Hand-over note after the visit

The customer is a brand that sells hobby electronics online. They want a ready-to-fly brushless GPS quadcopter with a live camera for first-time outdoor pilots: 250 mm class, measured diagonally between motors, 30,000 a year.

What they asked for:
- Fits a 370 x 370 x 140 mm carton insert with propellers on, at any blade angle. At most 400 g with battery.
- Runs on 7.4 V and uses their charger, which has a three-pin balance plug of 2.5 mm pitch. 12 minutes in the air.
- 2.3 N of full thrust at each rotor, to hold its place in wind. It holds height and flies home by itself.
- 720p picture, sent to their 5.8 GHz screen at no more than 25 mW and recorded on a microSD card. Their handset works on 2.4 GHz.
- The pilot points the camera anywhere from level to straight down in flight, end to end within 2 s. On the ground it stays 30 mm clear of stones at any angle.
- From below at dusk, the pilot can tell nose from tail.
- Lands at 1 m/s, one side first, sometimes drifting sideways.
- Dry weather, 0 to 40 °C.

Parcels get dropped from 1 m, and nothing inside may shift. Most returns in this trade are broken propellers, broken landing gear, propellers put on the wrong corners and swollen batteries that jam. Owners must be able to replace propellers and landing gear at home with hand tools. A wrong propeller must not go on. A battery swollen by a tenth must still come out. Propeller guards will be sold later, so leave somewhere to attach them.

We have our own moulding shop, toolroom and assembly hall. Outside firms supply sheet metal, die castings, carbon plate, turned parts, circuit boards, motors, batteries, springs, cut foam, extrusions and packaging.

The designer's answer:

**Design decisions**

1. **Loads first.** I plan on 360 g, which is 3.53 N, or 0.88 N a rotor in hover. Four rotors at 2.3 N give 9.2 N, 2.6 times the weight. A landing at 1 m/s stopped in 6.4 mm is 8 g on average. On one side that is 0.36 × 9.81 × 8 = 28 N upward, and with friction of 0.5 another 14 N sideways.

2. **Largest sensible propeller.** A 250 mm diagonal puts neighbouring rotors 177 mm apart. A 152 mm propeller leaves 25 mm between discs. At the 400 g limit, ideal hover power is 4.7 W a rotor. A 127 mm propeller would need 5.6 W, so it loses on flight time. The discs come within 12.4 mm of the centre plane, so the body narrows to nose and tail and stays below the blades there.

3. **Direct drive.** Thrust of 2.3 N takes 16.7 W of ideal air power, about 30 W at the shaft, or 0.025 N m near 11,500 rpm. A bought 1806 outrunner of 1800 rpm/V lasts at 0.025 N m and gives 0.04 N m for moments. Hover needs about 0.01 N m. Gears would add wear and noise for torque the motor already has. Its own bearings carry the rotor, and a shaft clip under the base takes the thrust. Four M2 screws hold the base, 0.6 N each at full thrust. Three lugs centre it.

4. **A different dog for each hand of propeller.** The clockwise motor drives through a dog with two flats 5.8 mm apart, the anticlockwise one through a 6.4 mm square. Neither enters the other's propeller, so a wrong one stands on the 5 mm dog instead of seating. Its 7 mm hub then covers the 11.5 mm stud, and the nut finds no thread. With a 2.5 mm dog and a 13 mm stud, the nut would still catch 3.5 mm. Spinner nuts are left- and right-handed, so spinning up tends to tighten them.

5. **Arms moulded with the body.** Bolted arms of carbon plate would each need a joint for up to 2.3 N × 106 mm = 0.24 N m, plus covers for wires and lights. Instead, two ABS shells meet at a lap joint and form body, arms and motor pods together. The lower wall is 1.3 mm, the upper 1.5 mm with 0.9 mm ribs so that no sink marks show. Ten screws enter from below. A spigot in a slot at each pod centres the upper ring across the arm, 0.79 mm clear of the rotor, and lets the shells differ in length.

6. **Battery in from the tail.** The camera unit would cover half of a belly hatch, so the whole tail is a sliding cap. The 31 x 72 x 18 mm pack, 1.5 Ah and 82 g, runs on rails under a moulded tray. The bay is 20.5 mm high, and a pack swollen by a tenth is 19.8 mm. Foam at front, roof and sides is there to stop it shifting. The power plug, in the open with the cap off, is the hard stop. There is no switch.

7. **Boards on the battery's roof.** The power board, with four motor bridges, a 30 A fuse, a 5 V converter and a cut-off latch, sits on the tray. The flight board stands above it on rubber grommets at 30.5 mm pitch. The compass goes in the nose, 112 mm from the mouth of the battery socket. The front motors' wires pass closer, so the heading at full throttle needs a test. The compass's screws are non-magnetic. The GPS patch lies under the canopy roof.

8. **Camera tilt by a link.** A servo on the tilt axis would make the unit 15.2 + 13.3 = 28.5 mm wide. Behind the head it fits a 20.6 mm housing and works through a 4 mm crank and a 15.3 mm rod, a parallelogram. A spring of 0.7 to 1.9 N mm takes up play. Spring and head weight need about 2 N mm. The servo gives 15 N mm lasting and 30 N mm at stall. At the ends of travel the crank's lever is 2.83 mm, so a stall puts 30 / 2.83 = 10.6 N on the rod. I estimate its eyes give way at 17 N. The head turns on a 2 mm steel axle that enters each ear by 2.15 mm.

9. **Two skids on the belly.** Legs under the pods would load the arm ends. Each skid is glass-filled nylon, held by one screw and two tongues. Pointing straight down, the camera's lowest edge is 40 mm above the ground.

10. **Lights in the arms.** Three white lamps shine through a clear lens in each front arm, four red ones in each rear arm. The lenses also grip the wires.

11. **Wires and plugs.** Three 1.2 mm phase wires and a 0.7 mm light pair run in each arm. The flight board's sockets have 4, 5, 6 and 9 ways, so no plug seats in another's socket.

12. **Guards.** Each pod has two 3 mm sockets and each arm a pair of edge notches. The sockets also let out the motor's cooling air, so a guard needs hollow pegs.

**Making**

At 30,000 a year every plastic piece is injection moulded.
- ABS: shells, tail cap, tray, camera housing, head halves. Ribs have 0.6° of draft, and 3° where mould steel shuts on steel. The housing needs slides for card slot, axle holes and hooks.
- PA6-GF30: skids and propellers, for stiffness in thin sections.
- Polycarbonate: lenses. Acetal: servo horn and push rod, which rub.
- FR4: power, flight and compass boards and light strips, etched and reflowed.
- Foam: cut on steel-rule dies. Tilt spring: wound from 0.25 mm stainless wire.
- Bought: motors, nuts, pack, servo, camera, video and GPS modules, antenna, memory card, copper foil, axle, connectors, inserts, standoffs, grommets, screws.

**Assembly**

1. Bond lenses and the camera's socket into the lower shell; add light strips.
2. Fit motors, screw them from below, press wires into the forks.
3. Fit the tray with inserts and pads, then power board, flight board and compass.
4. Bond GPS and foil into the canopy, plug in, close with ten screws.
5. Build the camera unit: video module, servo with horn, spring, head, axle, rod, antenna. Lift it to the belly, slide it 2.7 mm forward until the detent drops, and plug it in.
6. Screw on the skids. Slide in the pack, plug it in, slide on the cap.
7. Fit propellers and nuts.

An owner changes a skid with one screw and a propeller with one 8 mm nut.

**Check against the brief**

- 250 mm diagonal: met, each motor 125 mm from the centre.
- Carton insert: 329 x 329 x 127 mm as drawn. On the same footprint the larger pack is about 24 mm high, so with room to swell the hull grows 7 mm, to 134 mm of the 140: to be checked once it is redrawn.
- 400 g: to be confirmed on the scale. The model comes to 360 g; the larger pack that 12 minutes needs makes it 388 g, which leaves 12 g for the bigger bay and stronger struts.
- 7.4 V and charger: met, a 2S pack with a three-way JST XH balance plug, 2.5 mm pitch.
- 12 minutes: missed. Hover draws about 10 A, so nine tenths of 1.5 Ah last 8 minutes. The pack must become 2.7 Ah of lighter 10C cells, at most 110 g, in a deeper bay: at 400 g and 11.7 A, nine tenths of its charge give 12.5 minutes. Hover current, usable charge and the cells' weight are to be measured before the hull is redrawn.
- 2.3 N thrust: to be tested on the larger pack, whose 10C cells may sag more. At full thrust the motor has no lasting torque to spare, and 11,500 / 1800 = 6.4 V goes to speed alone, close to the 6.6 V at which it lands. If thrust fades or the motor overheats, it must be a larger one of more rpm/V.
- Height hold and return home: sensors fitted, to be tested in flight.
- Picture, card and radio bands: met by the chosen modules, 720p, 5.8 GHz and microSD, and the flight board's 2.4 GHz receiver; pairing with their screen and handset is to be tested. The transmitter's 25 mW is the limit itself. If the buyer counts e.i.r.p., the dipole's gain of 1.64 makes it 41 mW, and it must be set to 15 mW.
- Tilt: met, 90° in 1.5 s of the 2 s allowed.
- 30 mm ground clearance: met, 40 mm at the worst angle, straight down.
- Nose and tail at dusk: white and red lights, distance to be tested.
- Landing upright on one skid: estimated to hold 28 N, the load at 360 g; at 400 g it is 31.4 N. These are mean loads: a springy strut peaks at up to twice the mean, less what the body's roll takes, so the peak is to be worked out before the struts are redrawn, and the stronger struts are to be tested at it.
- Landing while drifting: missed. A skid takes about 10 N sideways with reserve, against 14 N. It is meant to give way before the shell, which needs a test, and is the piece an owner can replace. At the 400 g limit, its struts must take the peaks of loads that average 31.4 N upward and 15.7 N sideways, with reserve, without shortening the 6.4 mm stop, and the shell must still outlast them.
- 1 m parcel drop: to be tested.
- 0 to 40 °C: motor and bridge temperatures to be tested, and the pack's sag and flight time at 0 °C. In dry weather the vents can stay open.
- Home repair: met, with a cross-head screwdriver and an 8 mm spanner.
- Wrong propeller must not go on: met. On the dog its hub reaches 5 + 7 = 12 mm, 0.5 mm above the stud, so the nut cannot start. A right one leaves the nut 4.5 mm of thread. The deep socket weakens the hub, to 1.4 mm of wall at its thinnest and 1.8 mm of roof, which needs a test.
- Swollen pack: the room is there; the pull against squeezed foam is to be tested.
- Guards: attachment points met, two sockets a pod and two notches an arm.

Other weak spots: the tail cap can pitch 0.5°, which lifts its 0.8 mm catch by 0.1 mm. Only its front grip ribs free the catch easily, so the owner's guide must show where to press. The pack has no protection board, so fuse and firmware limits must guard it. Left plugged in, it would drain flat and could burn on the charger, so a latch on the power board turns off bridges and converter after landing and keeps them off until the plug is pulled. It trips below 6.6 V, since one cell can lie below the other, once the current has stayed under 2 A for 10 s. With the motors stopped the converter takes at most 1.7 A; hover takes 10 A, so the latch stays out of the flight. What still leaks once it has tripped is to be measured.

To the buyer: two changes are not in the model that follows yet, the 2.7 Ah pack with its deeper bay and the stronger skid struts. Both hold up its release, the pack because it reshapes the hull.

design.py (build123d, millimetres) builds the pieces and their assembly, and ends with product, the parts list, where each made piece names the folder of its shop programs. Its other words: bodies: what moves as one, the first standing still; joins: how the copies of a body hold; joints: a tree, each at 0 in the pose drawn; flexible: thin and springy; loops: pins that close a linkage; springs: their two ends; cables: drawn only; order: each copy with the way it comes from, and how far; show: about six seconds of the product at work; yearly: how many are made in a year; spec: the ratings, loads, sizes and flows of such a product; drives: what moves each axis; tools: tool points with their payload; balances: it walks, flies, swims or balances. Part 1 of 3:

FILE: design.py
"""Brushless GPS camera quadcopter, 250 mm class. It stands on its skids, nose toward +y."""
import functools
import math

from build123d import *


# ---- Airframe. Shells and all inside them are drawn with z = 0 at the seam.
SEAM = 95  # above the floor
SPAN = 250 / math.sqrt(8)  # rotor axes from the centre lines
WALL, DRAFT, PIN_DRAFT, SHUT_DRAFT, GAP = 1.3, 0.6, 0.8, 3, 0.15
TOP_WALL, TOP_RIB = 1.5, 0.9  # of the upper shell, whose ribs must not show
CREASE, CORNER, ROOT = 1.5, 0.6, 0.3  # inside radii of the mouldings: along the hull's facets, between walls, at the roots of ribs and bosses
BAND, LEAN = 2, 0.1  # upright band each side of the seam, and its draft
LIP_HEIGHT, LIP_INSET, REBATE_DEPTH, REBATE_INSET = 1, 0.75, 1.1, 0.55  # lap joint
BELLY = -25
# y; half widths of the belly and the shoulder, the shoulder's height, half width at the seam
HULL = [(-60, 11.5, 17, -23.8, 19), (-43.5, 13.6, 18.2, -23.5, 21), (-30, 15, 20, -23, 22.8), (-22, 16.2, 22.4, -22, 25.2),
        (-14, 17.4, 26.5, -20.5, 29), (14, 21.6, 33, -17, 40.6), (17.5, 21.7, 33.6, -17, 41.4), (21, 21.6, 33.4, -17, 41.2), (25, 21.1, 32.4, -17.3, 40),
        (33, 19.8, 29.8, -18, 36.5), (44, 18, 29.1, -15, 32.1), (65, 15, 20.2, -18.8, 24), (95, 8, 10, -22, 11.7)]
# At the same stations: half width and height of the canopy's shoulder, then of its roof
CANOPY = [(16.5, 5.5, 9, 7.5), (17.5, 9.5, 9, 13.5), (18.5, 13, 10, 19), (21, 15, 11, 22.5), (23, 17, 12, 25.5), (28, 17, 14, 27),
          (28, 17, 14, 27), (28, 17, 14, 27), (27, 16.6, 13.4, 26.3), (24.5, 15.5, 12, 24.5), (22, 13, 10, 21), (16.5, 9, 7, 13.5), (8.5, 4, 3.5, 5.5)]
TAIL, TAIL_AT_BELLY, NOSE = -57.6, -51.5, 92.6
TAIL_RAKE = (TAIL_AT_BELLY - TAIL) / -BELLY
CHIN_RADIUS, CHIN_HEIGHT = 36, 10.7
CHIN_Y = NOSE - math.sqrt(CHIN_RADIUS**2 - CHIN_HEIGHT**2)
TAIL_LIP, TAIL_TAB = (34.4, 1.6, 0, 1.4), (11.4, 1, -4, -2.7)  # width, overhang, underside, top
VENT_X, VENT_Y, VENT_SIZE, VENT_PITCH, VENT_COUNT = 11.8, 11.8, (2.8, 1), 1.9, 15
GATE_AT, GATE_D = (0, 14), 3.5  # the stub of the belly's sprue, inside the camera housing
LEAD_AT, LEAD_PLUG, LEAD_PROUD = (19.8, 19.5), (2.8, 5, 6), 1.5  # the camera unit's plug in the belly
LEAD_SOCKET, LEAD_SEAT = (4, 6.4, 6), BELLY + WALL + 0.1

# Arms: u runs from the rotor axis toward the body
ARM_HALF, ARM_TAPER, KEEL_SLOPE = 6.1, 0.08, 0.8
ARM_RISE = 0.56  # height of the arm's top for its half width
FRONT = dict(angle=29.3, length=78, notch=56, lens_end=67, lamps=3)
REAR = dict(angle=49.6, length=106, notch=75.5, lens_end=81.5, lamps=4)
NOTCH_WIDTH, NOTCH_DEPTH, NOTCH_SCORE = 1.6, 0.5, 0.35
ARM_RIBS, RIB, ARM_ROOM_START = (27, 41, 55), 1, 10
BLEND = 1.6  # where the arms meet the hull and the pods
# name, side, end, sense seen from above (1 is anticlockwise), angle of the blades
ROTORS = [("front left", -1, 1, -1, 33.5), ("front right", 1, 1, 1, -33.7), ("rear right", 1, -1, -1, 25.8), ("rear left", -1, -1, 1, -25.9)]

POD_D, POD_FLOOR_D, POD_FLOOR, POD_EDGE = 26.4, 23.4, -10, 1.8
RING_HEIGHT, RING_WALL = 5.2, 0.95
MOTOR_SEAT, MOTOR_FLANGE = -4.5, 1.8
MOTOR_HOLES = [(6.4, 45), (4.8, 135), (6.4, 225), (4.8, 315)]  # radius, angle from the arm
MOTOR_WELL_D, MOTOR_BOSS_D = 3.8, 5.8
MOTOR_LUGS, LUG_HEIGHT, LUG_PLAY = (60, 180, 300), 1.6, 0.07  # they centre the motor's base
GUARD_SOCKET = (10.1, 28, 3, 3.6)  # radius, angle from the ear, diameter, depth
EAR_AT, EAR_D, EAR_LOW, EAR_HIGH, EAR_WELL_D, EAR_SEAT = 15.1, 5.2, -3.2, 4.9, 3.4, -1.7
EAR_SPIGOT, EAR_SLOT = (2.9, 0.7), 0.4  # diameter, length; it centres the upper shell's ring across the arm, and its slot lets the shells differ along it

# Thread-forming screws of 2 and 1.7 mm: clearance hole, pilot, boss
CLEAR_2, PILOT_2, BOSS_2 = 2.3, 1.6, 4.2
CLEAR_17, PILOT_17, BOSS_17, PILOT_GRIP = 2, 1.35, 3.6, 5
SHELL_SCREWS = [(25.5, -26, 6.8), (26.3, 21.3, 15), (22.3, 60.5, 5)]  # x, y, depth of the pilot
WELL_D, WELL_BOSS_D, WELL_TOP, SPIGOT = 4.1, 6.3, -3.5, -1.5
WELL_LAND = (2.6, 0.7, -5.3, 25)  # width, reach, height, angle; it blunts the feather edge where a front well leaves the hull's steep side

LENS_START, LENS_HALF, LENS_TAPER, LENS_CORNER, LENS_FLANGE = 13.9, 3.7, 0.065, 1.5, 1
DIAMOND_PITCH, DIAMOND, DIAMOND_DEPTH = 3, 2.5, 0.35
LAMP_FIRST, LAMP_PITCH = 22.5, 14
STRIP_START, STRIP_WIDTH, STRIP_THICK, STRIP_Z, STRIP_TAIL = 19.3, 7, 0.8, -2.2, 9.5
STRIP_PEGS, PEG_D, STRIP_PADS = (31, 45), 1.6, (1.9, 2.1)
PHASE_D, CORE_D, WIRE_Z, WIRE_PINCH, FORK_INSET, FORK_TOP = 1.2, 0.7, -0.2, 0.1, 3, 1.2  # wires in the arms, and the forks that grip them

# Battery door: a cap over the whole tail
DOOR_Y, DOOR_HALF, TONGUE = -43.5, 23.5, [(13.6, -43.5), (8.2, -31.7)]
CATCH_Y, CATCH_WIDTH, CATCH_SLOT, BARB = -28, 11.6, 1.5, 0.8
CATCH_HEIGHT, CATCH_ROOT, FLOOR_TAPER = 1.2, -36.7, 0.8  # the floor thins by this angle toward the catch
GRIP_RIBS = [(-41.2, 4.5), (-39.6, 4.5), (-38, 4.5), (-35.6, 7), (-34, 7)]  # y, length
HOOD_Y, HOOD_RAKE = -35, 0.09  # its hood uncovers the battery plug
FINGER_X, FINGER_Z, FINGER_TIP, KEEPER_Y, FINGER_PLAY = 7, (11.2, 14.6), -27.5, -31.2, 0.12  # they hook under the canopy
CANOPY_TAB = (19.2, 20.55, 3.5)  # inner and outer face, length; two tabs centre the canopy's rear edge in the hull, and one takes the gate
STOP_XS, STOP_Z = (9, 13.5), (-19.5, -9)  # behind the pack

# Battery and tray; the bay leaves room for the pack's tolerance and a tenth of swelling
PACK, PACK_Y, RAIL_TOP = (31, 72, 18), -6, -21.4
PACK_FRONT, PACK_REAR = PACK_Y + PACK[1] / 2, PACK_Y - PACK[1] / 2
RAILS, RAIL_THICK, RAIL_RAMP, BUTTRESS_TOP, CROSS_RIB = [(13.8, -43), (6.5, -25)], 0.9, 4.5, -12, (54, -19)  # rails: x, rear end; cross rib: y, top
FOAM, FOAM_FITTED, BAROMETER_FOAM, FOAM_CORNER = (20, 8, 6), 4.5, (5, 5, 3), 1.5
ROOF_PAD, SIDE_PAD, PADS_Y, SIDE_PAD_Z = (*FOAM[:2], 3.5), (*FOAM[:2], 1.5), -16, -9  # they take up that room
TRAY_WALL, TRAY_HALF, TRAY_EAVES, TRAY_ROOF, TRAY_SKIRT, TRAY_APRON = 1.2, 16.5, 1.1, -0.9, -14, -20.5
TRAY_REAR, TRAY_FRONT, TRAY_LIP, TRAY_FLARE = -34, PACK_FRONT + FOAM_FITTED, (3.5, 2), (4, 15)  # lip: length, rise; flare: length, angle
SKID_SCREW = (23.8, -0.3)  # its boss also takes the tray's rear screw
TRAY_SCREWS, TRAY_PILOTS = [SKID_SCREW, (26, 29)], (12, 15)

# Boards
STACK_Y, STACK_PITCH = 12, 30.5  # the usual flight controller pattern
STACK = [(x * STACK_PITCH / 2, y * STACK_PITCH / 2) for x in (-1, 1) for y in (-1, 1)]
POWER_BOARD, POWER_TONGUE, POWER_EARS, POWER_Z, POWER_CORNER = (45, 68, 1.6), (32, 15, 6.5), (51.4, 16.4), 3.5, 2
INSERT, STANDOFF, STANDOFF_STUD, STANDOFF_FLOOR = (3, 3), 5, 4, 1.2
GROMMET_D, GROMMET_WAIST, GROMMET_LIP = 5.2, 3.2, 1.2  # its lips as fitted, squeezed from 1.5
BAROMETER_AT = (8.5, 14.5)
FLIGHT_BOARD = (38, 38, 1.2)
FLIGHT_Z = POWER_Z + POWER_BOARD[2] + STANDOFF + GROMMET_LIP
COMPASS_BOARD, COMPASS_Y, COMPASS_Z, COMPASS_PITCH = (20, 13, 1), 74, -7, 14.5
COMPASS_HOLES = [(s * COMPASS_PITCH / 2, 2.5) for s in (1, -1)]
GPS, GPS_PATCH, GPS_Y, GPS_TOP = (20, 20, 2.8), (18, 18, 4), 11, 24.4
BATTERY_SOCKET_Y = -50  # its mouth, on the power board
BATTERY_PINS = [(x, BATTERY_SOCKET_Y + 13.1) for x in (-2.5, 2.5)]  # XT30PW
# Sockets of 1 mm pitch: ways, x, y and turn on their board
LIGHT_SOCKETS = [(2, side * 10.5, end * 36.4, 90) for _, side, end, _, _ in ROTORS]
POWER_LINK, FLIGHT_LINK = (9, 0, -25.5, 90), (9, 0, -15.5, 0)
# No two on the flight board have the same number of ways, so that no plug seats in another's socket
GPS_SOCKET, CAMERA_SOCKET, COMPASS_SOCKET, COMPASS_LINK = (6, -15.5, 1, 90), (5, 15.5, 2.5, 90), (4, 0, 15.5, 0), (4, 0, -3.2, 0)
SOCKET_HEIGHT = 5.2
MOTOR_SOCKET = (21, 25.8)  # under the front right ear of the power board, its mouth outward
MOTOR_PLUG, MOTOR_PLUG_BACK, MOTOR_WAYS = (8.6, 12, 2), 3.4, (-3, -1, 3)
AERIAL_PAD = (-10.5, -13)

# Skids, drawn with z = 0 at the floor
PAD_Z, PAD_TOP, PAD = -24.5, -15, [(18, -12), (26.6, -12), (29.6, 10.4), (21.4, 10.4)]
SKID_TOP = SEAM + PAD_Z
SKID_PILOT, SKID_TONGUES, SKID_TONGUE, SKID_TONGUE_CORNER, SKID_PLAY = 10.3, [(22.8, -7.5), (25.6, 6.3)], (3, 5, 8), 0.8, 0.06
ROOT_END, ROOT_FLAT, ROOT_SEAT = [(18.9, -11.4), (22.6, 9.6)], 28, 68.2
BAR_X, BAR_WIDTH, FOOT_WIDTH, BAR_LOW, BAR_TOP = 44.5, 4.6, 5.3, 2.6, 9
BAR_REAR, BAR_FRONT, REAR_FOOT, FRONT_FOOT = -33.1, 55.8, -19.6, 48.4
BAR_CORES = [(-31.2, -20.6, 2, 7.4), (-19.2, -4.5, 4.1, 7.4), (-3, 11, 4.1, 7.4), (12.5, 27, 4.1, 7.4), (28.5, 47.8, 4.1, 7.4), (49.2, 53.6, 2.4, 7.4)]  # y from, to; z from, to
STRUT_INNER = [(17, 66.7), (24, 66.2), (29, 64.1), (34, 58.6), (40, 42), (BAR_X, BAR_TOP)]  # x, z
STRUT_WEB = [(17, 68.2), (24, 67.8), (29.8, 65.6), (35.4, 59.3), (41.6, 42.4), (46.1, BAR_TOP)]
STRUT_OUTER = [(ROOT_FLAT, SKID_TOP), (32.8, 66.8), (37.3, 60.2), (43.5, 43.1), (47.9, BAR_TOP)]
STRUT_REAR = [(-11, 68.6), (-4.7, 60.5), (3.1, 41), (13.3, 7)]  # y, z
STRUT_FRONT = [(10, 66.5), (15.4, 54), (21.5, 32), (26.4, 7)]
STRUT_WINDOWS = [[(-1.1, 59.3), (7, 62.6), (11.8, 53.5), (12.4, 47), (7, 38.4)], [(8.7, 32.6), (15.2, 40.4), (20.8, 11.5), (14.6, 11.5)]]
STRUT_RIM, POCKET_LOW, POCKET_RIB = 1.6, 63.8, -2.6

# Propeller: radius; leading edge and trailing edge, each across and high; thickness
BLADE = [(3, -2.6, 5, 2.6, 2.6, 2.6), (8, -3.8, 5.6, 5, 1.9, 2.3), (12, -4.9, 5.9, 8.2, 0.3, 2.1), (16, -5.7, 6, 10.6, -1.1, 2), (22, -6.1, 6, 12, -2.1, 1.9),
         (28, -5.7, 6, 11.2, -1.8, 1.8), (35, -5.1, 6, 9.7, -0.7, 1.6), (43, -4.6, 6, 8.1, 0.7, 1.5), (52, -4.2, 6, 6.5, 2.3, 1.3),
         (62, -3.8, 6.2, 5.1, 3.6, 1.2), (70, -3.5, 6.4, 3.9, 4.5, 1.15), (76, -3.2, 6.5, 3.2, 5, 1.1)]
BLADE_EDGE, BLADE_TIP_CORNER = 0.6, 1.6
HUB_D, HUB_HEIGHT, HUB_WAIST, HUB_BORE = 11.6, 7, 3.8, 5.15
NUT_FLATS, NUT_HEIGHT = 8, 11

# Motor 1806, bought whole, drawn with z = 0 at its seat
BASE_D, BASE_THICK, SHOULDER_D, TUBE_D, SHAFT_D = 20.6, 3.5, 7.4, 6.6, 2
WIRE_SLOT = (4.8, 6.4)  # width, inner end
STATOR_D, STATOR_Z, STATOR_HEIGHT, SLOTS, END_TURN = 18, 5.5, 6, 12, 1.2
TUBE_TOP = STATOR_Z + STATOR_HEIGHT
AIR_GAP, RING_D, RING_BORE, RING_Z, RING_TOP = 0.3, 22.6, 21, 4.6, 14.3
BELL_UNDER, BELL_TOP, BELL_VENTS, BELL_VENT_D, BELL_VENT_R, BELL_HUB_D = 13.2, 15.6, 6, 3.6, 7.4, 5.4
NECK_D, PROP_SEAT, DOG_HEIGHT = 9.6, 18.5, 5  # a wrong propeller's hub, standing on the dog, covers the whole stud
CLOCKWISE_DOG, ANTICLOCKWISE_DOG = (7.6, 8, 5.8), (8.4, 6.4, 6.4)  # diameter, then across the flats each way; neither enters the other's propeller
STUD_D, STUD_TOP, RELIEF_D, RELIEF = 5, 30, 3.9, (23.5, 25)  # M5, the usual propeller stud

# Camera unit, drawn with z = 0 at the belly
CASE_HALF, CASE_REAR, CASE_KNEE, CASE_FRONT, CASE_DEPTH, CASE_BROW, CASE_WALL = 10.3, -6.6, 38.2, 48.2, 16, 6, 1.2
CASE_DRAFT = 1.6
HOLE_D, HOLE_PITCH, HOLE_COUNT, HOLE_Y = 1.1, (2.16, 2.33), (8, 15), 15.6
HOOKS, HOOK_THICK, HOOK_POST, HOOK_LIP, HOOK_SLIDE = [(8.55, -3.7), (9.1, 37.5)], 1.1, 3.5, (2.5, 2), 2.7  # inner rear corners; they slide forward in the belly
DETENT_HALF, DETENT_ROOT, DETENT_TIP, DETENT_SLIT, DETENT_BARB = 4, 33, 47.2, 1, 0.7  # a tongue of the belly, which drops behind the front wall
CARD, CARD_Z, CARD_NOTCH = (11, 15, 0.8), -14.3, (8.8, 2.1)  # microSD
VIDEO_BOARD, VIDEO_Y, VIDEO_Z = (16.4, 26.5, 0.8), 12.2, -12.8
ANTENNA_X, ANTENNA_Z, COAX_Y = 13.6, -6.2, 26.5
ANTENNA = [(-19.5, -16.3, 1), (-16.3, 5.3, 3), (5.3, 24.5, 4), (24.5, 27, 3)]  # from, to, diameter
CLIPS, CLIP_LENGTH, CLIP_JAW, CLIP_GRIP, CLIP_BARB, CLIP_BARB_HALF = [(0.6, 3), (14.8, 4)], 4.2, 1, 0.04, 0.5, 1.3  # y, diameter held
PIVOT, FORK_HALF, FORK_RADIUS = (52.5, -13), 9, 3
AXLE_D, AXLE_LENGTH, AXLE_HOLE, AXLE_KNURL, HEAD_BORE, FORK_BOSS_D, FORK_BOSS_X = 2, 20, 2.04, (2.3, 2), 2.1, 4, 7.85
TILT = 45  # below level, as drawn
HEAD_HALF, HEAD_FLAT, HEAD_WALL, HEAD_LEAN, BULKHEAD = 7.6, 4, 1.1, 0.02, (7.6, 8.8)
HEAD_MIDDLE = [(-5, -3), (-0.8, -7.5), (9.8, -7.5), (16.4, 7.5), (-0.8, 7.5), (-5, 3)]  # along the lens, up
HEAD_SIDE = [(-2.6, -1.8), (-0.6, -4), (9.8, -4), (12, 4), (-0.6, 4), (-2.6, 1.8)]
HEAD_KEYS, HEAD_LEAD = [(8.2, -5.2), (8.2, 5.2)], (1.1, 5.8, 2.2)  # the lead's slot: lower end, upper end, width
BARREL_D, BEZEL_D, GLASS_D = 7, 11, 5.4  # M7 lens
LINK, LINK_ANGLE, CRANK, CRANK_PIN = 15.3, -26, 4, (1.6, 1.25)  # a parallelogram
ROD_X, ROD_THICK, ROD_WIDTH, EYE_D, EYE_BORE, EYE_MOUTH = -8.75, 1.05, 1.4, 3.5, 1.66, 1.3
EYE_CROWN = 0.3  # deepens each eye opposite its mouth, where the rod's pull bends it
ROD_NOTCH = (-7.4, 44.6, -9.8)  # its inner, rear and lower end in the housing
SPRING_WIRE, SPRING_R, SPRING_PITCH, SPRING_X, SPRING_PRELOAD = 0.25, 2.35, 0.26, 7.83, 105
SPRING_LEGS, SPRING_HEEL = (3.3, 9.6), 191  # on the head's pin and on the housing; where the long leg leaves the coil
SERVO, SERVO_TOP, SERVO_NOSE, SPLINE_D, SPLINE_FLATS = (13.3, 16, 8), -5.35, 4, 3, 2.2
HORN_THICK, HORN_X = 1.9, -HEAD_HALF


def polar(radius, angle):
    return radius * math.cos(math.radians(angle)), radius * math.sin(math.radians(angle))


SERVO_AT = (PIVOT[0] - polar(LINK, LINK_ANGLE)[0], PIVOT[1] - polar(LINK, LINK_ANGLE)[1])
CRANK_ANGLE = LINK_ANGLE + 90
SPRING_TOE = CRANK_ANGLE - math.degrees(math.acos((SPRING_R + SPRING_WIRE / 2 + CRANK_PIN[0] / 2) / CRANK))  # where the short leg leaves the coil
SPRING_SWEEP = 4 * 360 + SPRING_TOE - SPRING_HEEL
SPRING_LENGTH = SPRING_PITCH * SPRING_SWEEP / 360
LOW, HIGH = (Align.CENTER, Align.CENTER, Align.MIN), (Align.CENTER, Align.CENTER, Align.MAX)
SLOPE, PIN_SLOPE, SHUT_SLOPE = (math.tan(math.radians(angle)) for angle in (DRAFT, PIN_DRAFT, SHUT_DRAFT))
KEEL_SECANT = math.hypot(1, KEEL_SLOPE)
ARM_KINDS = [FRONT if end > 0 else REAR for _, _, end, _, _ in ROTORS]
ARM_TURNS = [math.degrees(math.atan2(-end * polar(1, kind["angle"])[1], -side * polar(1, kind["angle"])[0])) for (_, side, end, _, _), kind in zip(ROTORS, ARM_KINDS)]
ARMS = [Pos(side * SPAN, end * SPAN) * Rot(0, 0, turn) for (_, side, end, _, _), turn in zip(ROTORS, ARM_TURNS)]


# ---------------------------------------------------------------- Shared forms
def both(points):
    """Points of the right side, and their twins on the left."""
    return [(s * p[0], *p[1:]) for p in points for s in (1, -1)]


def closed(half):
    """A whole outline from its right half."""
    return [*half, *((-x, y) for x, y in reversed(half) if x)]


def pin(d, root, tip, at=(0, 0)):
    """A boss or core pin, d across at its tip and drafted toward its root."""
    return Solid.make_cone(d / 2 + PIN_SLOPE * abs(tip - root), d / 2, abs(tip - root), Plane((*at, root), z_dir=(0, 0, tip - root)))


def rod(d, low, high, at=(0, 0)):
    return Solid.make_cylinder(d / 2, high - low, Plane((*at, low)))


def pilot(d, mouth, floor, at):
    """The hole for a thread-forming screw: plain where it grips, drafted below to core out the boss."""
    step = mouth + math.copysign(min(PILOT_GRIP, abs(floor - mouth)), floor - mouth)
    hole = rod(d, min(mouth, step), max(mouth, step), at)
    return hole if step == floor else hole.fuse(pin(d - 2 * PIN_SLOPE * abs(floor - step), step, floor, at))


def rib(x0, x1, y0, y1, root, tip, slope=SLOPE):
    """A wall of that plan at its tip, drafted toward its root."""
    e = slope * abs(tip - root)
    return Solid.make_loft([Wire.make_polygon([(x0 - g, y0 - g, z), (x1 + g, y0 - g, z), (x1 + g, y1 + g, z), (x0 - g, y1 + g, z)]) for g, z in ((e, root), (0, tip))], ruled=True)


def drafted(sketch, plane, depth, angle=DRAFT):
    """A sketch drawn out along the plane's normal, narrowing as it goes."""
    return [plane * Solid.extrude_taper(f if f.normal_at().Z > 0 else -f, (0, 0, depth), angle) for f in sketch.faces()]


def lengthwise(x0, x1, z0, z1, root, tip, slope=SLOPE):
    """A rib that is drawn along y, from root to tip."""
    return Plane.XZ * rib(x0, x1, z0, z1, -root, -tip, slope)


def profile(points, half=50):
    """An outline in y and z, drawn out to both sides."""
    return Solid.extrude(Face(Wire.make_polygon([(-half, y, z) for y, z in points])), (2 * half, 0, 0))


def twins(shapes):
    return [*shapes, *(shape.mirror(Plane.YZ) for shape in shapes)]


def on_arms(shapes):
    return [place * shape for place in ARMS for shape in shapes]


def ridges(room, least=12):
    """The sharp outside edges of a room, which are the inside corners of the moulding round it."""
    sides = {}
    for face in room.faces():
        for edge in face.edges():
            sides.setdefault(edge, []).append((face.normal_at(edge @ 0.5), edge % 0.5))
    pairs = {edge: pair for edge, pair in sides.items() if len(pair) == 2}
    return [edge for edge, ((a, along), (b, _)) in pairs.items() if a.cross(b).dot(along) > 0 and a.get_angle(b) > least]


def rounded(room, radius, mouth):
    """A room with its corners rounded, but for those in the plane where it is open."""
    return room.solid().fillet(radius, [edge for edge in ridges(room) if abs(mouth.to_local_coords(edge @ 0.5).Z) > 0.01])


def ribbed(room, *groups):
    """A room less groups of ribs and bosses, each rounded at its roots."""
    for group in groups:
        room = room.cut(*group).solid()
        room = room.fillet(ROOT, [edge for edge in ridges(room) if any(shape.distance_to(edge @ 0.5) < 0.001 for shape in group)])
    return room


def mirrored(*shapes):
    """The right half of these, and its twin on the left."""
    with BuildPart() as whole:
        add(shapes)
        split(bisect_by=Plane.YZ)
        mirror(about=Plane.YZ)
    return whole.part


def arm_half(u):
    return ARM_HALF + ARM_TAPER * u


def keel_z(u, inset=0):
    return -BAND - KEEL_SLOPE * arm_half(u) + KEEL_SECANT * inset


def keel(inset, start=8, end=90, half=16):
    """All that lies over an arm's V, inset from its skin."""
    return Solid.make_loft([Wire.make_polygon([(u, v, z) for v, z in closed([(0, keel_z(u, inset)), (half, keel_z(u, inset) + KEEL_SLOPE * half), (half, 20)])]) for u in (start, end)], ruled=True)


def lower_arm(kind, inset, top, crease=0):
    """With a crease it is the arm's room, which has round corners and starts beyond the motor's bosses."""
    with BuildPart() as arm:
        for u in (ARM_ROOM_START if crease else 6, kind["length"] + inset):
            half = arm_half(u) - inset
            with BuildSketch(Plane.YZ.offset(u)) as section:
                Polygon(*closed([(0, keel_z(u, inset)), (half - LEAN, keel_z(u, inset) + KEEL_SLOPE * (half - LEAN)), (half + LEAN * top / BAND, top)]), align=None)
                if crease:
                    fillet([v for v in section.vertices() if v.Y < 0 and abs(v.X) > 1], crease)
                    fillet(section.vertices().sort_by(Axis.Y)[0], CORNER)
        loft(ruled=True)
    return arm.part


def upper_arm(kind, inset, bottom, crease=0):
    with BuildPart() as arm:
        for u in (6, kind["length"] + inset):
            half, rise = arm_half(u), ARM_RISE * arm_half(u) + 0.5
            with BuildSketch(Plane.YZ.offset(u)) as section:
                Polygon(*closed([(half - inset - LEAN * bottom / BAND, bottom), (half - inset - LEAN, BAND - 0.45 * inset), (half / 2 - 0.35 * inset, rise - inset)]), align=None)
                if crease:
                    fillet([v for v in section.vertices() if v.Y > 0], crease)
        loft(ruled=True)
    return arm.part


def belly_facets(station, inset):
    """The right half of the hull's section, from the belly up to the band."""
    _, belly, shoulder, shoulder_z, half = station
    step = [] if inset else [(belly + 0.9, BELLY + 0.13 * (shoulder_z - BELLY) + 0.2)]
    return [(belly - 0.5 * inset, BELLY + inset), *step, (shoulder - 0.8 * inset, shoulder_z + 0.8 * inset), (half - 1.08 * inset - LEAN, -BAND + 0.1 * inset)]


def canopy_facets(station, crown, inset):
    """The same from the band up to the roof."""
    half, (shoulder, shoulder_z, roof, roof_z) = station[-1], crown
    return [(half - 1.08 * inset - LEAN, BAND - 0.35 * inset), (shoulder - 0.7 * inset, shoulder_z - 0.8 * inset), (roof - 0.3 * inset, roof_z - 1.04 * inset)]


@functools.cache
def lower_hull(inset=0, top=0, crease=0):
    """The faceted belly, inset from its skin; with a crease, its corners are rounded."""
    with BuildPart() as hull:
        for station in HULL:
            with BuildSketch(Plane.XZ.offset(-station[0])) as section:
                Polygon(*closed([*belly_facets(station, inset), (station[-1] - 1.08 * inset + LEAN * top / BAND, top)]), align=None)
                if crease:
                    fillet([v for v in section.vertices() if v.Y < -BAND], crease)
        loft(ruled=True)
        nose = CHIN_RADIUS - inset
        with BuildSketch(Plane.YZ):
            with Locations((CHIN_Y, CHIN_HEIGHT)):
                Circle(nose)
            Polygon((TAIL + inset - TAIL_RAKE * 5, 5), (TAIL + inset + TAIL_RAKE * 30, -30), (CHIN_Y, -30), (CHIN_Y, 5), align=None)
        extrude(amount=50, both=True, mode=Mode.INTERSECT)
        if crease:
            chin = hull.faces().filter_by(GeomType.CYLINDER).sort_by(SortBy.AREA)[-1]
            fillet([edge for edge in chin.edges() if abs((edge @ 0.5).X) > 1], CORNER)
    return hull.part


def pod_body(inset, top):
    with BuildPart() as pod:
        flare = (POD_D - POD_FLOOR_D) / 2 / -POD_FLOOR
        with BuildSketch(Plane.XZ):
            Polygon((0, POD_FLOOR + inset), (POD_FLOOR_D / 2 - inset + flare * inset, POD_FLOOR + inset), (POD_D / 2 - inset - LEAN, -1), (POD_D / 2 - inset + LEAN * top / BAND, top), (0, top), align=None)
        revolve(axis=Axis.Z)
        fillet(pod.edges().filter_by(GeomType.CIRCLE).sort_by(Axis.Z)[0], POD_EDGE - inset)
    return pod.part.rotate(Axis.Z, 180)


def skid_pads(inset):
    with BuildSketch() as pad:
        Polygon(*PAD, align=None)
        if inset:
            offset(amount=-inset)
        mirror(about=Plane.YZ)
    return drafted(pad.sketch, Plane((0, 0, PAD_TOP), x_dir=(-1, 0, 0), z_dir=(0, 0, -1)), PAD_TOP - PAD_Z - inset, 2)


@functools.cache
def lower_body(inset=0, top=0):
    """Belly, skid pads, arms and pods as one solid."""
    with BuildPart() as body:
        add(lower_hull(inset, top))
        add(skid_pads(inset))
        add([place * lower_arm(kind, inset, top) for place, kind in zip(ARMS, ARM_KINDS)])
        add(on_arms([pod_body(inset, top)]))
    return body.part


@functools.cache
def upper_hull(inset=0, bottom=0, crease=0):
    """The faceted canopy, inset from its skin; with a crease, its corners are rounded."""
    with BuildPart() as hull:
        for station, crown in zip(HULL, CANOPY):
            with BuildSketch(Plane.XZ.offset(-station[0])) as section:
                Polygon(*closed([(station[-1] - 1.08 * inset - LEAN * bottom / BAND, bottom), *canopy_facets(station, crown, inset)]), align=None)
                if crease:
                    fillet([v for v in section.vertices() if v.Y > 0], crease)
        loft(ruled=True)
        with BuildSketch(Plane.YZ):
            Polygon((TAIL + inset - 0.4, -4), (NOSE - inset + 0.6, -4), (NOSE - inset - 4.5, 30), (TAIL + inset + 3, 30), align=None)
        extrude(amount=50, both=True, mode=Mode.INTERSECT)
        if crease:
            fillet([edge for edge in hull.faces().sort_by(Axis.Y)[-1].edges() if (edge @ 0.5).Z > bottom + 0.01], CORNER)
    return hull.part


def pod_ring(inset, bottom):
    """Inset, it is open on top."""
    with BuildPart() as ring:
        height, radius = RING_HEIGHT + 2 * inset, POD_D / 2 - inset * RING_WALL / TOP_WALL
        with BuildSketch(Plane.XZ):
            Polygon((0, bottom), (radius - 0.03 * bottom, bottom), (radius - 0.03 * height, height), (0, height), align=None)
        revolve(axis=Axis.Z)
        if not inset:
            fillet(ring.edges().filter_by(GeomType.CIRCLE).sort_by(Axis.Z)[-1], 0.5)
    return ring.part.rotate(Axis.Z, 180)


@functools.cache
def upper_body(inset=0, bottom=0):
    """Canopy, arm covers and pod rings as one solid."""
    with BuildPart() as body:
        add(upper_hull(inset, bottom))
        add([place * upper_arm(kind, inset, bottom) for place, kind in zip(ARMS, ARM_KINDS)])
        add(on_arms([pod_ring(inset, bottom)]))
    return body.part


def arm_plan(kind, start, inset=0):
    return [(u, s * (arm_half(u) - inset)) for u, s in ((start, -1), (kind["length"], -1), (kind["length"], 1), (start, 1))]


def blends(height):
    """Rounds in the band at the seam, where the arms meet the hull and the pods."""
    with BuildSketch() as plan:
        Polygon(*closed([(half, y) for y, _, _, _, half in HULL]), align=None)
        for place, kind in zip(ARMS, ARM_KINDS):
            with Locations(place):
                Polygon(*arm_plan(kind, 6), align=None)
                Circle(POD_D / 2)
        seen = [(corner, (place.inverse() * Pos(corner)).position) for corner in plan.vertices() for place in ARMS]
        fillet([corner for corner, at in seen if 0 < at.X < REAR["length"] and abs(abs(at.Y) - arm_half(at.X)) < 0.01], BLEND)
    rounds = []
    for arc in plan.edges().filter_by(GeomType.CIRCLE).filter_by(lambda edge: edge.radius < 2 * BLEND):
        centre, reach = arc.arc_center, 1.25 / math.cos(arc.length / BLEND / 2)
        corner = Face(Wire.make_polygon([centre, *(centre + (arc @ t - centre) * k for t, k in ((0, 1.25), (0.5, reach), (1, 1.25)))]))
        rounds.append(Solid.extrude(corner, (0, 0, height)).cut(Solid.make_cone(BLEND + 0.02, BLEND + 0.02 + LEAN, BAND, Plane(centre, z_dir=(0, 0, height)))))
    return rounds


@functools.cache
def seam_outline(inset):
    """The plan of the lap joint, which stops at the notches and short of the pods."""
    with BuildSketch() as outline:
        Polygon(*closed([(half - 1.08 * inset, y) for y, _, _, _, half in HULL]), align=None)
        with Locations((0, (NOSE + TAIL) / 2)):
            Rectangle(100, NOSE - TAIL - 2 * inset, mode=Mode.INTERSECT)
        for place, kind in zip(ARMS, ARM_KINDS):
            with Locations(place):
                Polygon(*arm_plan(kind, POD_D / 2 + 5 * inset, inset), align=None)
        for place, kind in zip(ARMS, ARM_KINDS):
            with Locations(place * Pos(kind["notch"], 0)):
                Rectangle(NOTCH_WIDTH + 4 * inset, 30, mode=Mode.SUBTRACT)
    return outline.sketch


def lens_outline(kind, grow):
    ends = [(u, LENS_HALF + LENS_TAPER * (u - LENS_START) + grow) for u in (LENS_START - grow, kind["lens_end"] + grow)]
    with BuildSketch() as outline:
        Polygon(*((u, -v) for u, v in ends), *reversed(ends), align=None)
        fillet(outline.vertices(), LENS_CORNER + grow)
    return outline.sketch


def door_zone(grow):
    """What the door takes of the lower shell: the tail, and a tongue in the belly."""
    with BuildPart() as zone:
        with BuildSketch(Plane.YZ):
            Polygon((-70, BELLY - 5), (DOOR_Y + grow + 0.1, BELLY - 5), (DOOR_Y + grow - 1.9, 5), (-70, 5), align=None)
        extrude(amount=DOOR_HALF, both=True)
        with BuildSketch(Plane.XY.offset(BELLY - 5)):
            (x0, y0), (x1, y1) = TONGUE
            Polygon(*closed([(x0 + grow, y0 - 2), (x0 + grow, y0 - 0.3), (x1 + grow, y1 + grow)]), align=None)
        extrude(amount=10)
    return zone.part


def hood_zone(grow, rear=0, front=0):
    """What the door takes of the canopy, above a line from rear to front."""
    edge = HOOD_Y + grow
    return profile([(-70, rear), (DOOR_Y - 3, rear), (edge + HOOD_RAKE * front, front), (edge + HOOD_RAKE * 25, 25), (-70, 25)], DOOR_HALF)


def notch_cutter(kind, low, high):
    """The notches in an arm's edges, where a propeller guard clips on."""
    u = kind["notch"]
    return [Pos(0, s * (arm_half(u) - NOTCH_DEPTH + 1)) * rib(u - NOTCH_WIDTH / 2, u + NOTCH_WIDTH / 2, -1, 1, low, high) for s in (1, -1)]


def ear(tip):
    with BuildSketch() as plan:
        with Locations((-EAR_AT, 0)):
            Circle(EAR_D / 2)
        Polygon((-EAR_AT, -EAR_D / 2), (-POD_D / 2 + 1, -EAR_D / 2), (-POD_D / 2 + 1, EAR_D / 2), (-EAR_AT, EAR_D / 2), align=None)
    return drafted(plan.sketch, Plane((0, 0, 0), x_dir=(1, 0, 0), z_dir=(0, 0, tip)), abs(tip), 1)


def ear_slot(width, low, high):
    with BuildPart() as slot:
        with BuildSketch(Plane.XY.offset(low)), Locations((-EAR_AT, 0)):
            SlotCenterToCenter(EAR_SLOT, width)
        extrude(amount=high - low)
    return slot.part


def wells(grow=0):
    """Screw wells and guard sockets, all cored from below."""
    radius, angle, d, depth = GUARD_SOCKET
    pod = [pin(MOTOR_WELL_D + 2 * grow, POD_FLOOR - 1, MOTOR_SEAT - MOTOR_FLANGE + grow, polar(*hole)) for hole in MOTOR_HOLES]
    pod += [pin(d + 2 * grow, POD_FLOOR - 1, POD_FLOOR + depth + grow, polar(radius, 180 + s * angle)) for s in (1, -1)]
    return on_arms(pod) + [pin(WELL_D + 2 * grow, BELLY - 1, WELL_TOP + grow, (x, y)) for x, y, _ in both(SHELL_SCREWS)]


def well_lands(grow=0):
    width, reach, height, turn = WELL_LAND
    return twins([Pos(*SHELL_SCREWS[2][:2]) * Rot(0, 0, turn) * rib(0, WELL_D / 2 + reach + grow, -width / 2 - grow, width / 2 + grow, BELLY - 1, height + grow)])


def skid_tongue(at, grow, root, tip):
    """Grown, it is its socket."""
    with BuildPart() as tongue:
        for z in (root, tip):
            e = grow + SLOPE * (tip - z)
            with BuildSketch(Plane((*at, z))):
                RectangleRounded(SKID_TONGUE[0] + 2 * e, SKID_TONGUE[1] + 2 * e, SKID_TONGUE_CORNER + e)
        loft(ruled=True)
    return tongue.solid()


def skid_sockets(grow=0):
    """For each skid's screw and its two tongues, cored from below."""
    pilots = [rod(PILOT_2 + 2 * grow, PAD_Z - 1, PAD_Z + SKID_PILOT + grow, at) for at in both([SKID_SCREW])]
    sockets = [skid_tongue(at, SKID_PLAY + grow, PAD_Z - 1, PAD_Z + SKID_TONGUE[2] + 0.3 + grow) for at in both(SKID_TONGUES)]
    return pilots + [rounded(socket, CORNER + grow, Plane.XY.offset(PAD_Z - 1)) for socket in sockets]


def lead_box(size, grow, root, tip):
    """A box round the camera unit's plug."""
    (x, y), (a, b) = LEAD_AT, (size[0] / 2 + grow, size[1] / 2 + grow)
    return rib(x - a, x + a, y - b, y + b, root, tip)


def rail(x, start):
    """The pack slides up its ramp; ahead of the tray it rises to back the tray's front wall"""
    floor, foot, back, (end, end_top), half = BELLY + WALL / 2, BELLY + WALL - 0.01, TRAY_FRONT + TRAY_WALL + 0.1, CROSS_RIB, RAIL_THICK / 2
    with BuildPart() as bar:
        with BuildSketch(Plane.XZ.offset(-start)) as section:
            Polygon(*closed([(1.2, floor), (1.2, foot), (half + SLOPE * (BUTTRESS_TOP - foot), foot), (half, BUTTRESS_TOP)]), align=None)
            fillet([v for v in section.vertices() if abs(v.X) < 1 and v.Y < RAIL_TOP], ROOT)
        extrude(amount=start - end)
        add(profile([(start, BELLY), (end, BELLY), (end, end_top - 0.1), (back + 2, BUTTRESS_TOP - 0.1), (back, BUTTRESS_TOP - 0.1), (back - 0.1, RAIL_TOP),
                     (start + RAIL_RAMP, RAIL_TOP), (start, foot - 0.1)]), mode=Mode.INTERSECT)
    return Pos(x, 0) * bar.part


def pod_room():
    """The inside of a pod, less the bosses of the motor's screws and of the guard sockets"""
    radius, angle, d, depth = GUARD_SOCKET
    room = pod_body(WALL, BAND)
    with BuildPart() as pod:
        add(ribbed(room, [pin(MOTOR_BOSS_D, POD_FLOOR, MOTOR_SEAT, polar(*hole)) for hole in MOTOR_HOLES]))
        add(ribbed(room, [pin(d + 2, POD_FLOOR, POD_FLOOR + depth + 1.2, polar(radius, 180 + s * angle)) for s in (1, -1)]), mode=Mode.INTERSECT)
    return pod.part


def lower_room():
    """The inside of the hull and the arms, less the bosses and ribs"""
    floor, sockets_top = BELLY - 1, PAD_Z + SKID_TONGUE[2] + 1.4
    rear, middle, front = (Pos(x, y) * Rot(0, 0, 180) * pin(WELL_BOSS_D, floor, SPIGOT + 1) for x, y, _ in SHELL_SCREWS)
    skid, tray = (pin(BOSS_2, floor, TRAY_ROOF, at) for at in TRAY_SCREWS)
    middle_tie, skid_tie, tray_tie = (rib(x + 1.5, 42, y - RIB / 2, y + RIB / 2, floor, -12) for x, y, *_ in (SHELL_SCREWS[1], *TRAY_SCREWS))
    compass = pin(BOSS_17, floor, COMPASS_Z, (COMPASS_HOLES[0][0], COMPASS_Y + COMPASS_HOLES[0][1]))
    cross = rib(-36, 36, CROSS_RIB[0] - RIB / 2, CROSS_RIB[0] + RIB / 2, floor, CROSS_RIB[1])
    sockets = [skid_tongue(at, 1.1, floor, sockets_top) for at in SKID_TONGUES]
    link = rib(SKID_SCREW[0] - RIB / 2, SKID_SCREW[0] + RIB / 2, SKID_TONGUES[0][1], SKID_TONGUES[1][1], floor, sockets_top - 0.2)
    with BuildPart() as room:
        add(ribbed(lower_hull(WALL, BAND, CREASE), [cross], [compass], [rear], [middle, middle_tie], [tray, tray_tie]).cut(front))
        add(rounded(max(skid_pads(WALL), key=lambda pad: pad.center().X), CORNER, Plane.XY.offset(PAD_TOP)))
        add([ribbed(ARMS[i] * lower_arm(ARM_KINDS[i], WALL, BAND, CREASE), [well]) for i, well in ((1, front), (2, rear))])
        add([skid, skid_tie, link, *sockets, *(rail(*at) for at in RAILS)], mode=Mode.SUBTRACT)
    return mirrored(room.part)


# ---------------------------------------------------------------- Airframe
def make_lower_shell():
    floor, sleeve_top = BELLY - 1, LEAD_SEAT + LEAD_SOCKET[2] - 1
    radius, angle, d, _ = GUARD_SOCKET
    key_u, key_half = WIRE_SLOT[1] + WIRE_SLOT[0] / 2, WIRE_SLOT[0] / 2 - LUG_PLAY  # it clocks the motor by the slot of its wires
    with BuildPart() as shell:
        add(lower_body())
        add(blends(0.1 - BAND))
        extrude(seam_outline(LIP_INSET), amount=LIP_HEIGHT, dir=(0, 0, 1))
        add(on_arms(ear(EAR_LOW)))
        add(lower_room(), mode=Mode.SUBTRACT)
        add(on_arms([pod_room()]), mode=Mode.SUBTRACT)
        lug = rib(BASE_D / 2 + LUG_PLAY, POD_D / 2, -0.6, 0.6, POD_FLOOR, MOTOR_SEAT + LUG_HEIGHT) & pod_body(WALL / 2, 1)
        add(on_arms([*(lug.rotate(Axis.Z, turn) for turn in MOTOR_LUGS), rib(key_u, key_u + RIB, -key_half, key_half, POD_FLOOR + WALL / 2, MOTOR_SEAT + 1)]))
        sleeve = lead_box(LEAD_SOCKET, 1.1, floor, sleeve_top).fuse(rib(LEAD_AT[0], SHELL_SCREWS[1][0], LEAD_AT[1], LEAD_AT[1] + LEAD_SOCKET[1] / 2, floor, sleeve_top - 0.2))
        add(sleeve & lower_hull(WALL / 2, 1))  # of the camera's socket, joined to the screw well beside it
        add([door_zone(0), hood_zone(0.5)], mode=Mode.SUBTRACT)
        add(wells() + well_lands(), mode=Mode.SUBTRACT)
        for place, kind in zip(ARMS, ARM_KINDS):
            window = Solid.extrude((Pos(0, 0, -16) * lens_outline(kind, 0)).face(), (0, 0, 16))
            score = rib(kind["notch"] - 0.4, kind["notch"] + 0.4, -15, 15, -16, -1).cut(keel(NOTCH_SCORE))
            add([place * tool for tool in (window, score, *notch_cutter(kind, -5, 0.5))], mode=Mode.SUBTRACT)
        holes = [rod(CLEAR_2, POD_FLOOR, 0, polar(*hole)) for hole in MOTOR_HOLES]
        holes += [rod(d - 0.4, POD_FLOOR, MOTOR_SEAT, polar(radius, 180 + s * angle)) for s in (1, -1)]  # the motor's cooling air leaves by the guard sockets
        holes += [ear_slot(*size) for size in ((CLEAR_17, EAR_LOW, 0), (EAR_WELL_D, EAR_LOW, EAR_SEAT), (EAR_SPIGOT[0] + 0.1, -EAR_SPIGOT[1] - 0.1, 0))]
        add(on_arms([*holes, rod(4.7, MOTOR_SEAT - 1.2, 0)]), mode=Mode.SUBTRACT)
        add([rod(CLEAR_2, WELL_TOP - 1, 0, (x, y)) for x, y, _ in both(SHELL_SCREWS)], mode=Mode.SUBTRACT)
        add([rod(BOSS_2 + 0.3, SPIGOT, 0, (x, y)) for x, y, _ in both(SHELL_SCREWS)], mode=Mode.SUBTRACT)
        add(twins([pilot(PILOT_2, TRAY_ROOF, TRAY_ROOF - depth, at) for at, depth in zip(TRAY_SCREWS, TRAY_PILOTS)]) + skid_sockets(), mode=Mode.SUBTRACT)
        add([pilot(PILOT_17, COMPASS_Z, COMPASS_Z - 8, (x, COMPASS_Y + y)) for x, y in COMPASS_HOLES], mode=Mode.SUBTRACT)
        add(lead_box(LEAD_SOCKET, 0.04, sleeve_top + 1, LEAD_SEAT), mode=Mode.SUBTRACT)
        with BuildSketch(Plane.XY.offset(floor)):
            with Locations((0, DETENT_ROOT)):
                Rectangle(2 * (DETENT_HALF + DETENT_SLIT), DETENT_TIP + DETENT_SLIT - DETENT_ROOT, align=(Align.CENTER, Align.MIN))
                Rectangle(2 * DETENT_HALF, DETENT_TIP - DETENT_ROOT, align=(Align.CENTER, Align.MIN), mode=Mode.SUBTRACT)
            with Locations(*both([(VENT_X, VENT_Y)])), GridLocations(0, VENT_PITCH, 1, VENT_COUNT):
                Rectangle(*VENT_SIZE)
            with Locations((0, CATCH_Y)):
                Rectangle(CATCH_WIDTH, CATCH_SLOT)
            with Locations(*both([(x + HOOK_THICK / 2, y + (HOOK_POST - HOOK_SLIDE) / 2) for x, y in HOOKS])):
                Rectangle(HOOK_THICK + 0.25, HOOK_POST + HOOK_SLIDE + 0.15)
            with Locations(LEAD_AT):
                Rectangle(LEAD_PLUG[0] + 0.3, LEAD_PLUG[1] + 0.3)
        extrude(amount=4.5, mode=Mode.SUBTRACT)
        face, low = DETENT_TIP - 0.1, BELLY - DETENT_BARB
        add(profile([(face, BELLY + 0.1), (face, BELLY), (face - 0.5, low), (face - 0.9, low), (face - 2.2, BELLY), (face - 2.2, BELLY + 0.1)], DETENT_HALF))
        add(pin(GATE_D, BELLY + 0.1, low, GATE_AT))
    return shell.part


def upper_room():
    """The inside of the canopy and the arm covers, less the bosses and ribs"""
    half = TOP_RIB / 2
    rear, middle, front = (Pos(x, y) * Rot(0, 0, 90) * pin(BOSS_2, 30, REBATE_DEPTH) for x, y, _ in SHELL_SCREWS)
    ribs = [rib(-40, 40, y - half, y + half, 30, z) for y, z in ((KEEPER_Y, 12.5), (-17, 20), (46, 16), (58, 12))]
    beds = [rib(x - half, x + half, GPS_Y - GPS_PATCH[1] / 2, GPS_Y + GPS_PATCH[1] / 2, 30, GPS_TOP) for x in (0, 6)]
    guide = Pos(GPS_PATCH[0] / 2 + 0.7, 0) * rib(-half, half, GPS_Y - 7, GPS_Y + 7, 30, GPS_TOP - 3)
    front_arm, rear_arm = (place * ribbed(upper_arm(kind, TOP_WALL, -BAND, CREASE), [rib(u - half, u + half, -12, 12, 9, 2) for u in ARM_RIBS]) for place, kind in zip(ARMS[1:3], (FRONT, REAR)))
    with BuildPart() as room:
        add(ribbed(upper_hull(TOP_WALL, -BAND, CREASE), ribs, [*beds, guide], [middle]))
        add([front_arm, ribbed(rear_arm, [rear])])
        add(front, mode=Mode.SUBTRACT)
    return mirrored(room.part)


def make_upper_shell():
    """Its top is faceted like the belly"""
    with BuildPart() as tab:
        add(rib(*CANOPY_TAB[:2], HOOD_Y - 1, HOOD_Y + CANOPY_TAB[2], 8, SPIGOT))
        add(upper_hull(TOP_WALL / 2, -BAND), mode=Mode.INTERSECT)
    with BuildPart() as shell:
        add(upper_body())
        add(blends(BAND - 0.1))
        add(on_arms(ear(EAR_HIGH)))
        add([upper_room(), *on_arms([pod_ring(TOP_WALL, -BAND)])], mode=Mode.SUBTRACT)
        add(twins([rib(FINGER_X - RIB / 2 - GAP, FINGER_X + RIB / 2 + GAP, KEEPER_Y - 1, KEEPER_Y + 1, 10, FINGER_Z[1] + FINGER_PLAY)]), mode=Mode.SUBTRACT)
        extrude(seam_outline(REBATE_INSET), amount=REBATE_DEPTH, dir=(0, 0, 1), mode=Mode.SUBTRACT)
        add(twins([tab.part]))
        add(hood_zone(0, -BAND, -BAND), mode=Mode.SUBTRACT)
        add([rod(BOSS_2, SPIGOT, REBATE_DEPTH, (x, y)) for x, y, _ in both(SHELL_SCREWS)])
        add([pilot(PILOT_2, SPIGOT, SPIGOT + depth, (x, y)) for x, y, depth in both(SHELL_SCREWS)], mode=Mode.SUBTRACT)
        spigot = rod(EAR_SPIGOT[0], -EAR_SPIGOT[1], 0, (-EAR_AT, 0))
        add(on_arms([spigot.chamfer(0.25, None, [spigot.edges().sort_by(Axis.Z)[0]])]))
        add(on_arms([rod(PILOT_17, -EAR_SPIGOT[1], EAR_HIGH - 1, (-EAR_AT, 0))]), mode=Mode.SUBTRACT)
        add([place * tool for place, kind in zip(ARMS, ARM_KINDS) for tool in notch_cutter(kind, 5, -0.5)], mode=Mode.SUBTRACT)
    return shell.part


def door_room(inset, crease=0):
    """The inside of the door; its floor falls toward the catch, so that it has draft and the tongue is soft."""
    with BuildPart() as room:
        for station, crown in zip(HULL[:4], CANOPY):
            *floor, band = belly_facets(station, inset)
            fall = (station[0] - TAIL_AT_BELLY) * math.tan(math.radians(FLOOR_TAPER))
            with BuildSketch(Plane.XZ.offset(-station[0])) as section:
                Polygon(*closed([*((x, z - fall) for x, z in floor), band, *canopy_facets(station, crown, inset)]), align=None)
                if crease:
                    fillet([v for v in section.vertices() if not -BAND < v.Y < 0], crease)
        loft(ruled=True)
        add(profile([(TAIL + inset + TAIL_RAKE * 30, -30), (0, -30), (0, 30), (TAIL + inset + 3, 30), (TAIL + inset, 0)]), mode=Mode.INTERSECT)
        if crease:
            fillet(room.faces().filter_by(lambda face: face.normal_at().Y < -0.9).edges(), CORNER)
    return room.part


def catch_window():
    """Through the tail; by it the mould forms the back of the catch"""
    floor, half = BELLY + WALL, CATCH_WIDTH / 2
    ends = ((CATCH_ROOT + 2.5, half + 0.15, floor - 0.2, floor + CATCH_HEIGHT + 0.02), (TAIL - 5, half + 1.7, floor - 0.48, floor + CATCH_HEIGHT + 1.55))
    return Solid.make_loft([Wire.make_polygon([(-x, y, z0), (x, y, z0), (x, y, z1), (-x, y, z1)]) for y, x, z0, z1 in ends], ruled=True)

def make_battery_door():
    """Its hood rides on the lower shell's walls and its fingers under the canopy, so that it cannot tip the barb out of its slot."""
    floor, (_, tip) = BELLY + WALL, TONGUE[1]
    heel, toe = CATCH_Y - CATCH_SLOT / 2 + 0.1, CATCH_Y + CATCH_SLOT / 2 + 0.3
    with BuildPart() as catch:  # pressing the tongue lifts its barb out of the slot
        with BuildSketch(Plane.YZ):
            Polygon((CATCH_ROOT, floor - 0.4), (tip - GAP, floor - 0.4), (tip - GAP, floor + 0.05), (heel, floor + 0.05), (heel, floor - BARB), (heel + 0.3, floor - BARB),
                    (toe, floor + 0.4), (toe, floor + CATCH_HEIGHT - 0.1), (CATCH_ROOT + 2.5, floor + CATCH_HEIGHT), (CATCH_ROOT, floor - 0.25), align=None)
        extrude(amount=CATCH_WIDTH, both=True)
        with BuildSketch(Plane.XY.offset(BELLY)):
            Polygon(*closed([(CATCH_WIDTH / 2 + 0.1, CATCH_ROOT), (CATCH_WIDTH / 2 - 0.35, toe)]), align=None)
        extrude(amount=5, mode=Mode.INTERSECT)
    with BuildPart() as finger:
        add(lengthwise(FINGER_X - RIB / 2, FINGER_X + RIB / 2, FINGER_Z[0], 20, DOOR_Y - 6, FINGER_TIP))
        add(upper_hull(WALL / 2, -1), mode=Mode.INTERSECT)
        web, top = HOOD_Y, FINGER_Z[1]
        add(profile([(FINGER_TIP, top - 1), (FINGER_TIP, 21), (web, 21), (web, top + SLOPE * (FINGER_TIP - web)), (FINGER_TIP - 1.6, top + SLOPE * 1.6)]), mode=Mode.SUBTRACT)
    stops = twins([lengthwise(x - RIB / 2, x + RIB / 2, *STOP_Z, TAIL, PACK_REAR - 0.07) for x in STOP_XS])
    with BuildPart() as door:
        add([lower_hull(), upper_hull()])
        add([lengthwise(-width / 2, width / 2, z0, z1, TAIL + 2, TAIL - overhang) for width, overhang, z0, z1 in (TAIL_LIP, TAIL_TAB)])
        add(ribbed(door_room(WALL, CREASE), stops, twins([finger.part])), mode=Mode.SUBTRACT)
        add(door_zone(-GAP).fuse(hood_zone(-GAP, 0.04, 0.18)), mode=Mode.INTERSECT)
        add(catch_window(), mode=Mode.SUBTRACT)
        add([catch.part, *twins([finger.part]), *(stop & door_room(WALL / 2) for stop in stops)])
        with BuildSketch(Plane.XY.offset(BELLY)):  # thumb grip
            for y, length in GRIP_RIBS:
                with Locations((0, y)):
                    SlotOverall(length, 0.7)
            Polygon((0, -47.4), (1.6, -44.2), (-1.6, -44.2), align=None)
        extrude(amount=-0.25)
    return door.part


def tray_lip(low, high):
    """The roof's rear edge is turned up to lead the pack in; this is the layer of it between two levels."""
    length, rise = TRAY_LIP
    return profile([(TRAY_REAR, low), (TRAY_REAR, high), (TRAY_REAR - length, high + rise), (TRAY_REAR - length, low + rise)], TRAY_HALF)


def tray_wall():
    """Sides and front as one wall; the sides flare at the rear, and the front reaches lower."""
    length, angle = TRAY_FLARE
    knee, (out, back) = TRAY_REAR + length, polar(length - 0.3, angle - 90)
    with BuildPart() as wall:
        for z in (TRAY_ROOF, TRAY_APRON):
            e = SLOPE * (TRAY_ROOF - z)
            x, y, thick = TRAY_HALF - 0.05 + e, TRAY_FRONT - 0.1 + e, TRAY_WALL + 0.2 - 2 * e
            side = [(x, y), (x, knee), (x + out, knee + back + e), (x + thick + out, knee + back + e), (x + thick, knee), (x + thick, y + thick)]
            with BuildSketch(Plane.XY.offset(z)) as plan:
                Polygon(*closed(side), align=None)
                for level, radius in ((y, CREASE), (y + thick, CREASE + thick), (knee, length)):
                    fillet([v for v in plan.vertices() if abs(v.Y - level) < 0.01], radius)
        loft(ruled=True)
        with BuildSketch(Plane.YZ) as skirt:
            Polygon((TRAY_REAR - 1, TRAY_SKIRT), (TRAY_REAR - 1, TRAY_APRON - 1), (TRAY_FRONT - 1.5, TRAY_APRON - 1), (TRAY_FRONT - 4, TRAY_SKIRT), align=None)
            fillet(skirt.vertices().group_by(Axis.Y)[-1].sort_by(Axis.X)[-1], 2)
        extrude(amount=2 * TRAY_HALF, both=True, mode=Mode.SUBTRACT)
    return wall.part


def make_battery_tray():
    """Roof, sides and front of the battery bay; it carries the boards"""
    top, half = TRAY_ROOF + TRAY_WALL, TRAY_HALF + TRAY_WALL + TRAY_EAVES
    with BuildSketch() as roof:
        Polygon(*closed([(half, TRAY_REAR), (half, TRAY_FRONT + TRAY_WALL + TRAY_EAVES)]), align=None)
        for x, y in TRAY_SCREWS:
            with Locations((0, y)):
                SlotCenterToCenter(2 * x, 6)
        fillet([v for v in roof.vertices() if abs(abs(v.X) - half) < 0.01 and v.Y > TRAY_REAR + 1], CREASE)
        with Locations(*both(TRAY_SCREWS)):
            Circle(CLEAR_2 / 2, mode=Mode.SUBTRACT)
        with Locations((0, STACK_Y - 4)), GridLocations(12, 20, 2, 2):  # closed under the battery socket's pins
            RectangleRounded(8, 15, 2, mode=Mode.SUBTRACT)
    with BuildPart() as tray:
        with Locations((0, 0, TRAY_ROOF)):
            Box(80, 100, TRAY_WALL, align=LOW)
        add(tray_wall())
        fillet(tray.faces().filter_by(Plane.XY).sort_by(Axis.Z)[-2].inner_wires().edges(), CORNER)
        add([pin(2 * INSERT[0] - 0.2, top, POWER_Z, (x, STACK_Y + y)) for x, y in STACK])
        add(twins([rib(13.8, 15.3, -27, -24.5, top, POWER_Z)]))  # beside the battery socket
        fillet(tray.faces().filter_by(Plane.XY).sort_by(SortBy.AREA)[-1].inner_wires().edges(), ROOT)
        extrude(roof.sketch, amount=30, both=True, mode=Mode.INTERSECT)
        add(tray_lip(TRAY_ROOF, top))
        add([pin(INSERT[0] - 0.1, POWER_Z, POWER_Z - INSERT[1] - 0.6, (x, STACK_Y + y)) for x, y in STACK], mode=Mode.SUBTRACT)
    return tray.part


def foam_pad(length, width, thickness):
    with BuildPart() as pad:
        with BuildSketch():
            RectangleRounded(length, width, FOAM_CORNER)
        extrude(amount=thickness)
    return pad.part


def make_battery_pad():
    return foam_pad(*FOAM)


def make_roof_pad():
    return foam_pad(*ROOF_PAD)


def make_side_pad():
    return foam_pad(*SIDE_PAD)


def forks(kind):
    """Place and gap of an arm's two wire forks; the inner one also takes the light's pair."""
    return (LENS_START + FORK_INSET, 3 * PHASE_D - WIRE_PINCH), (kind["lens_end"] - FORK_INSET, 3 * PHASE_D + 2 * CORE_D - WIRE_PINCH)
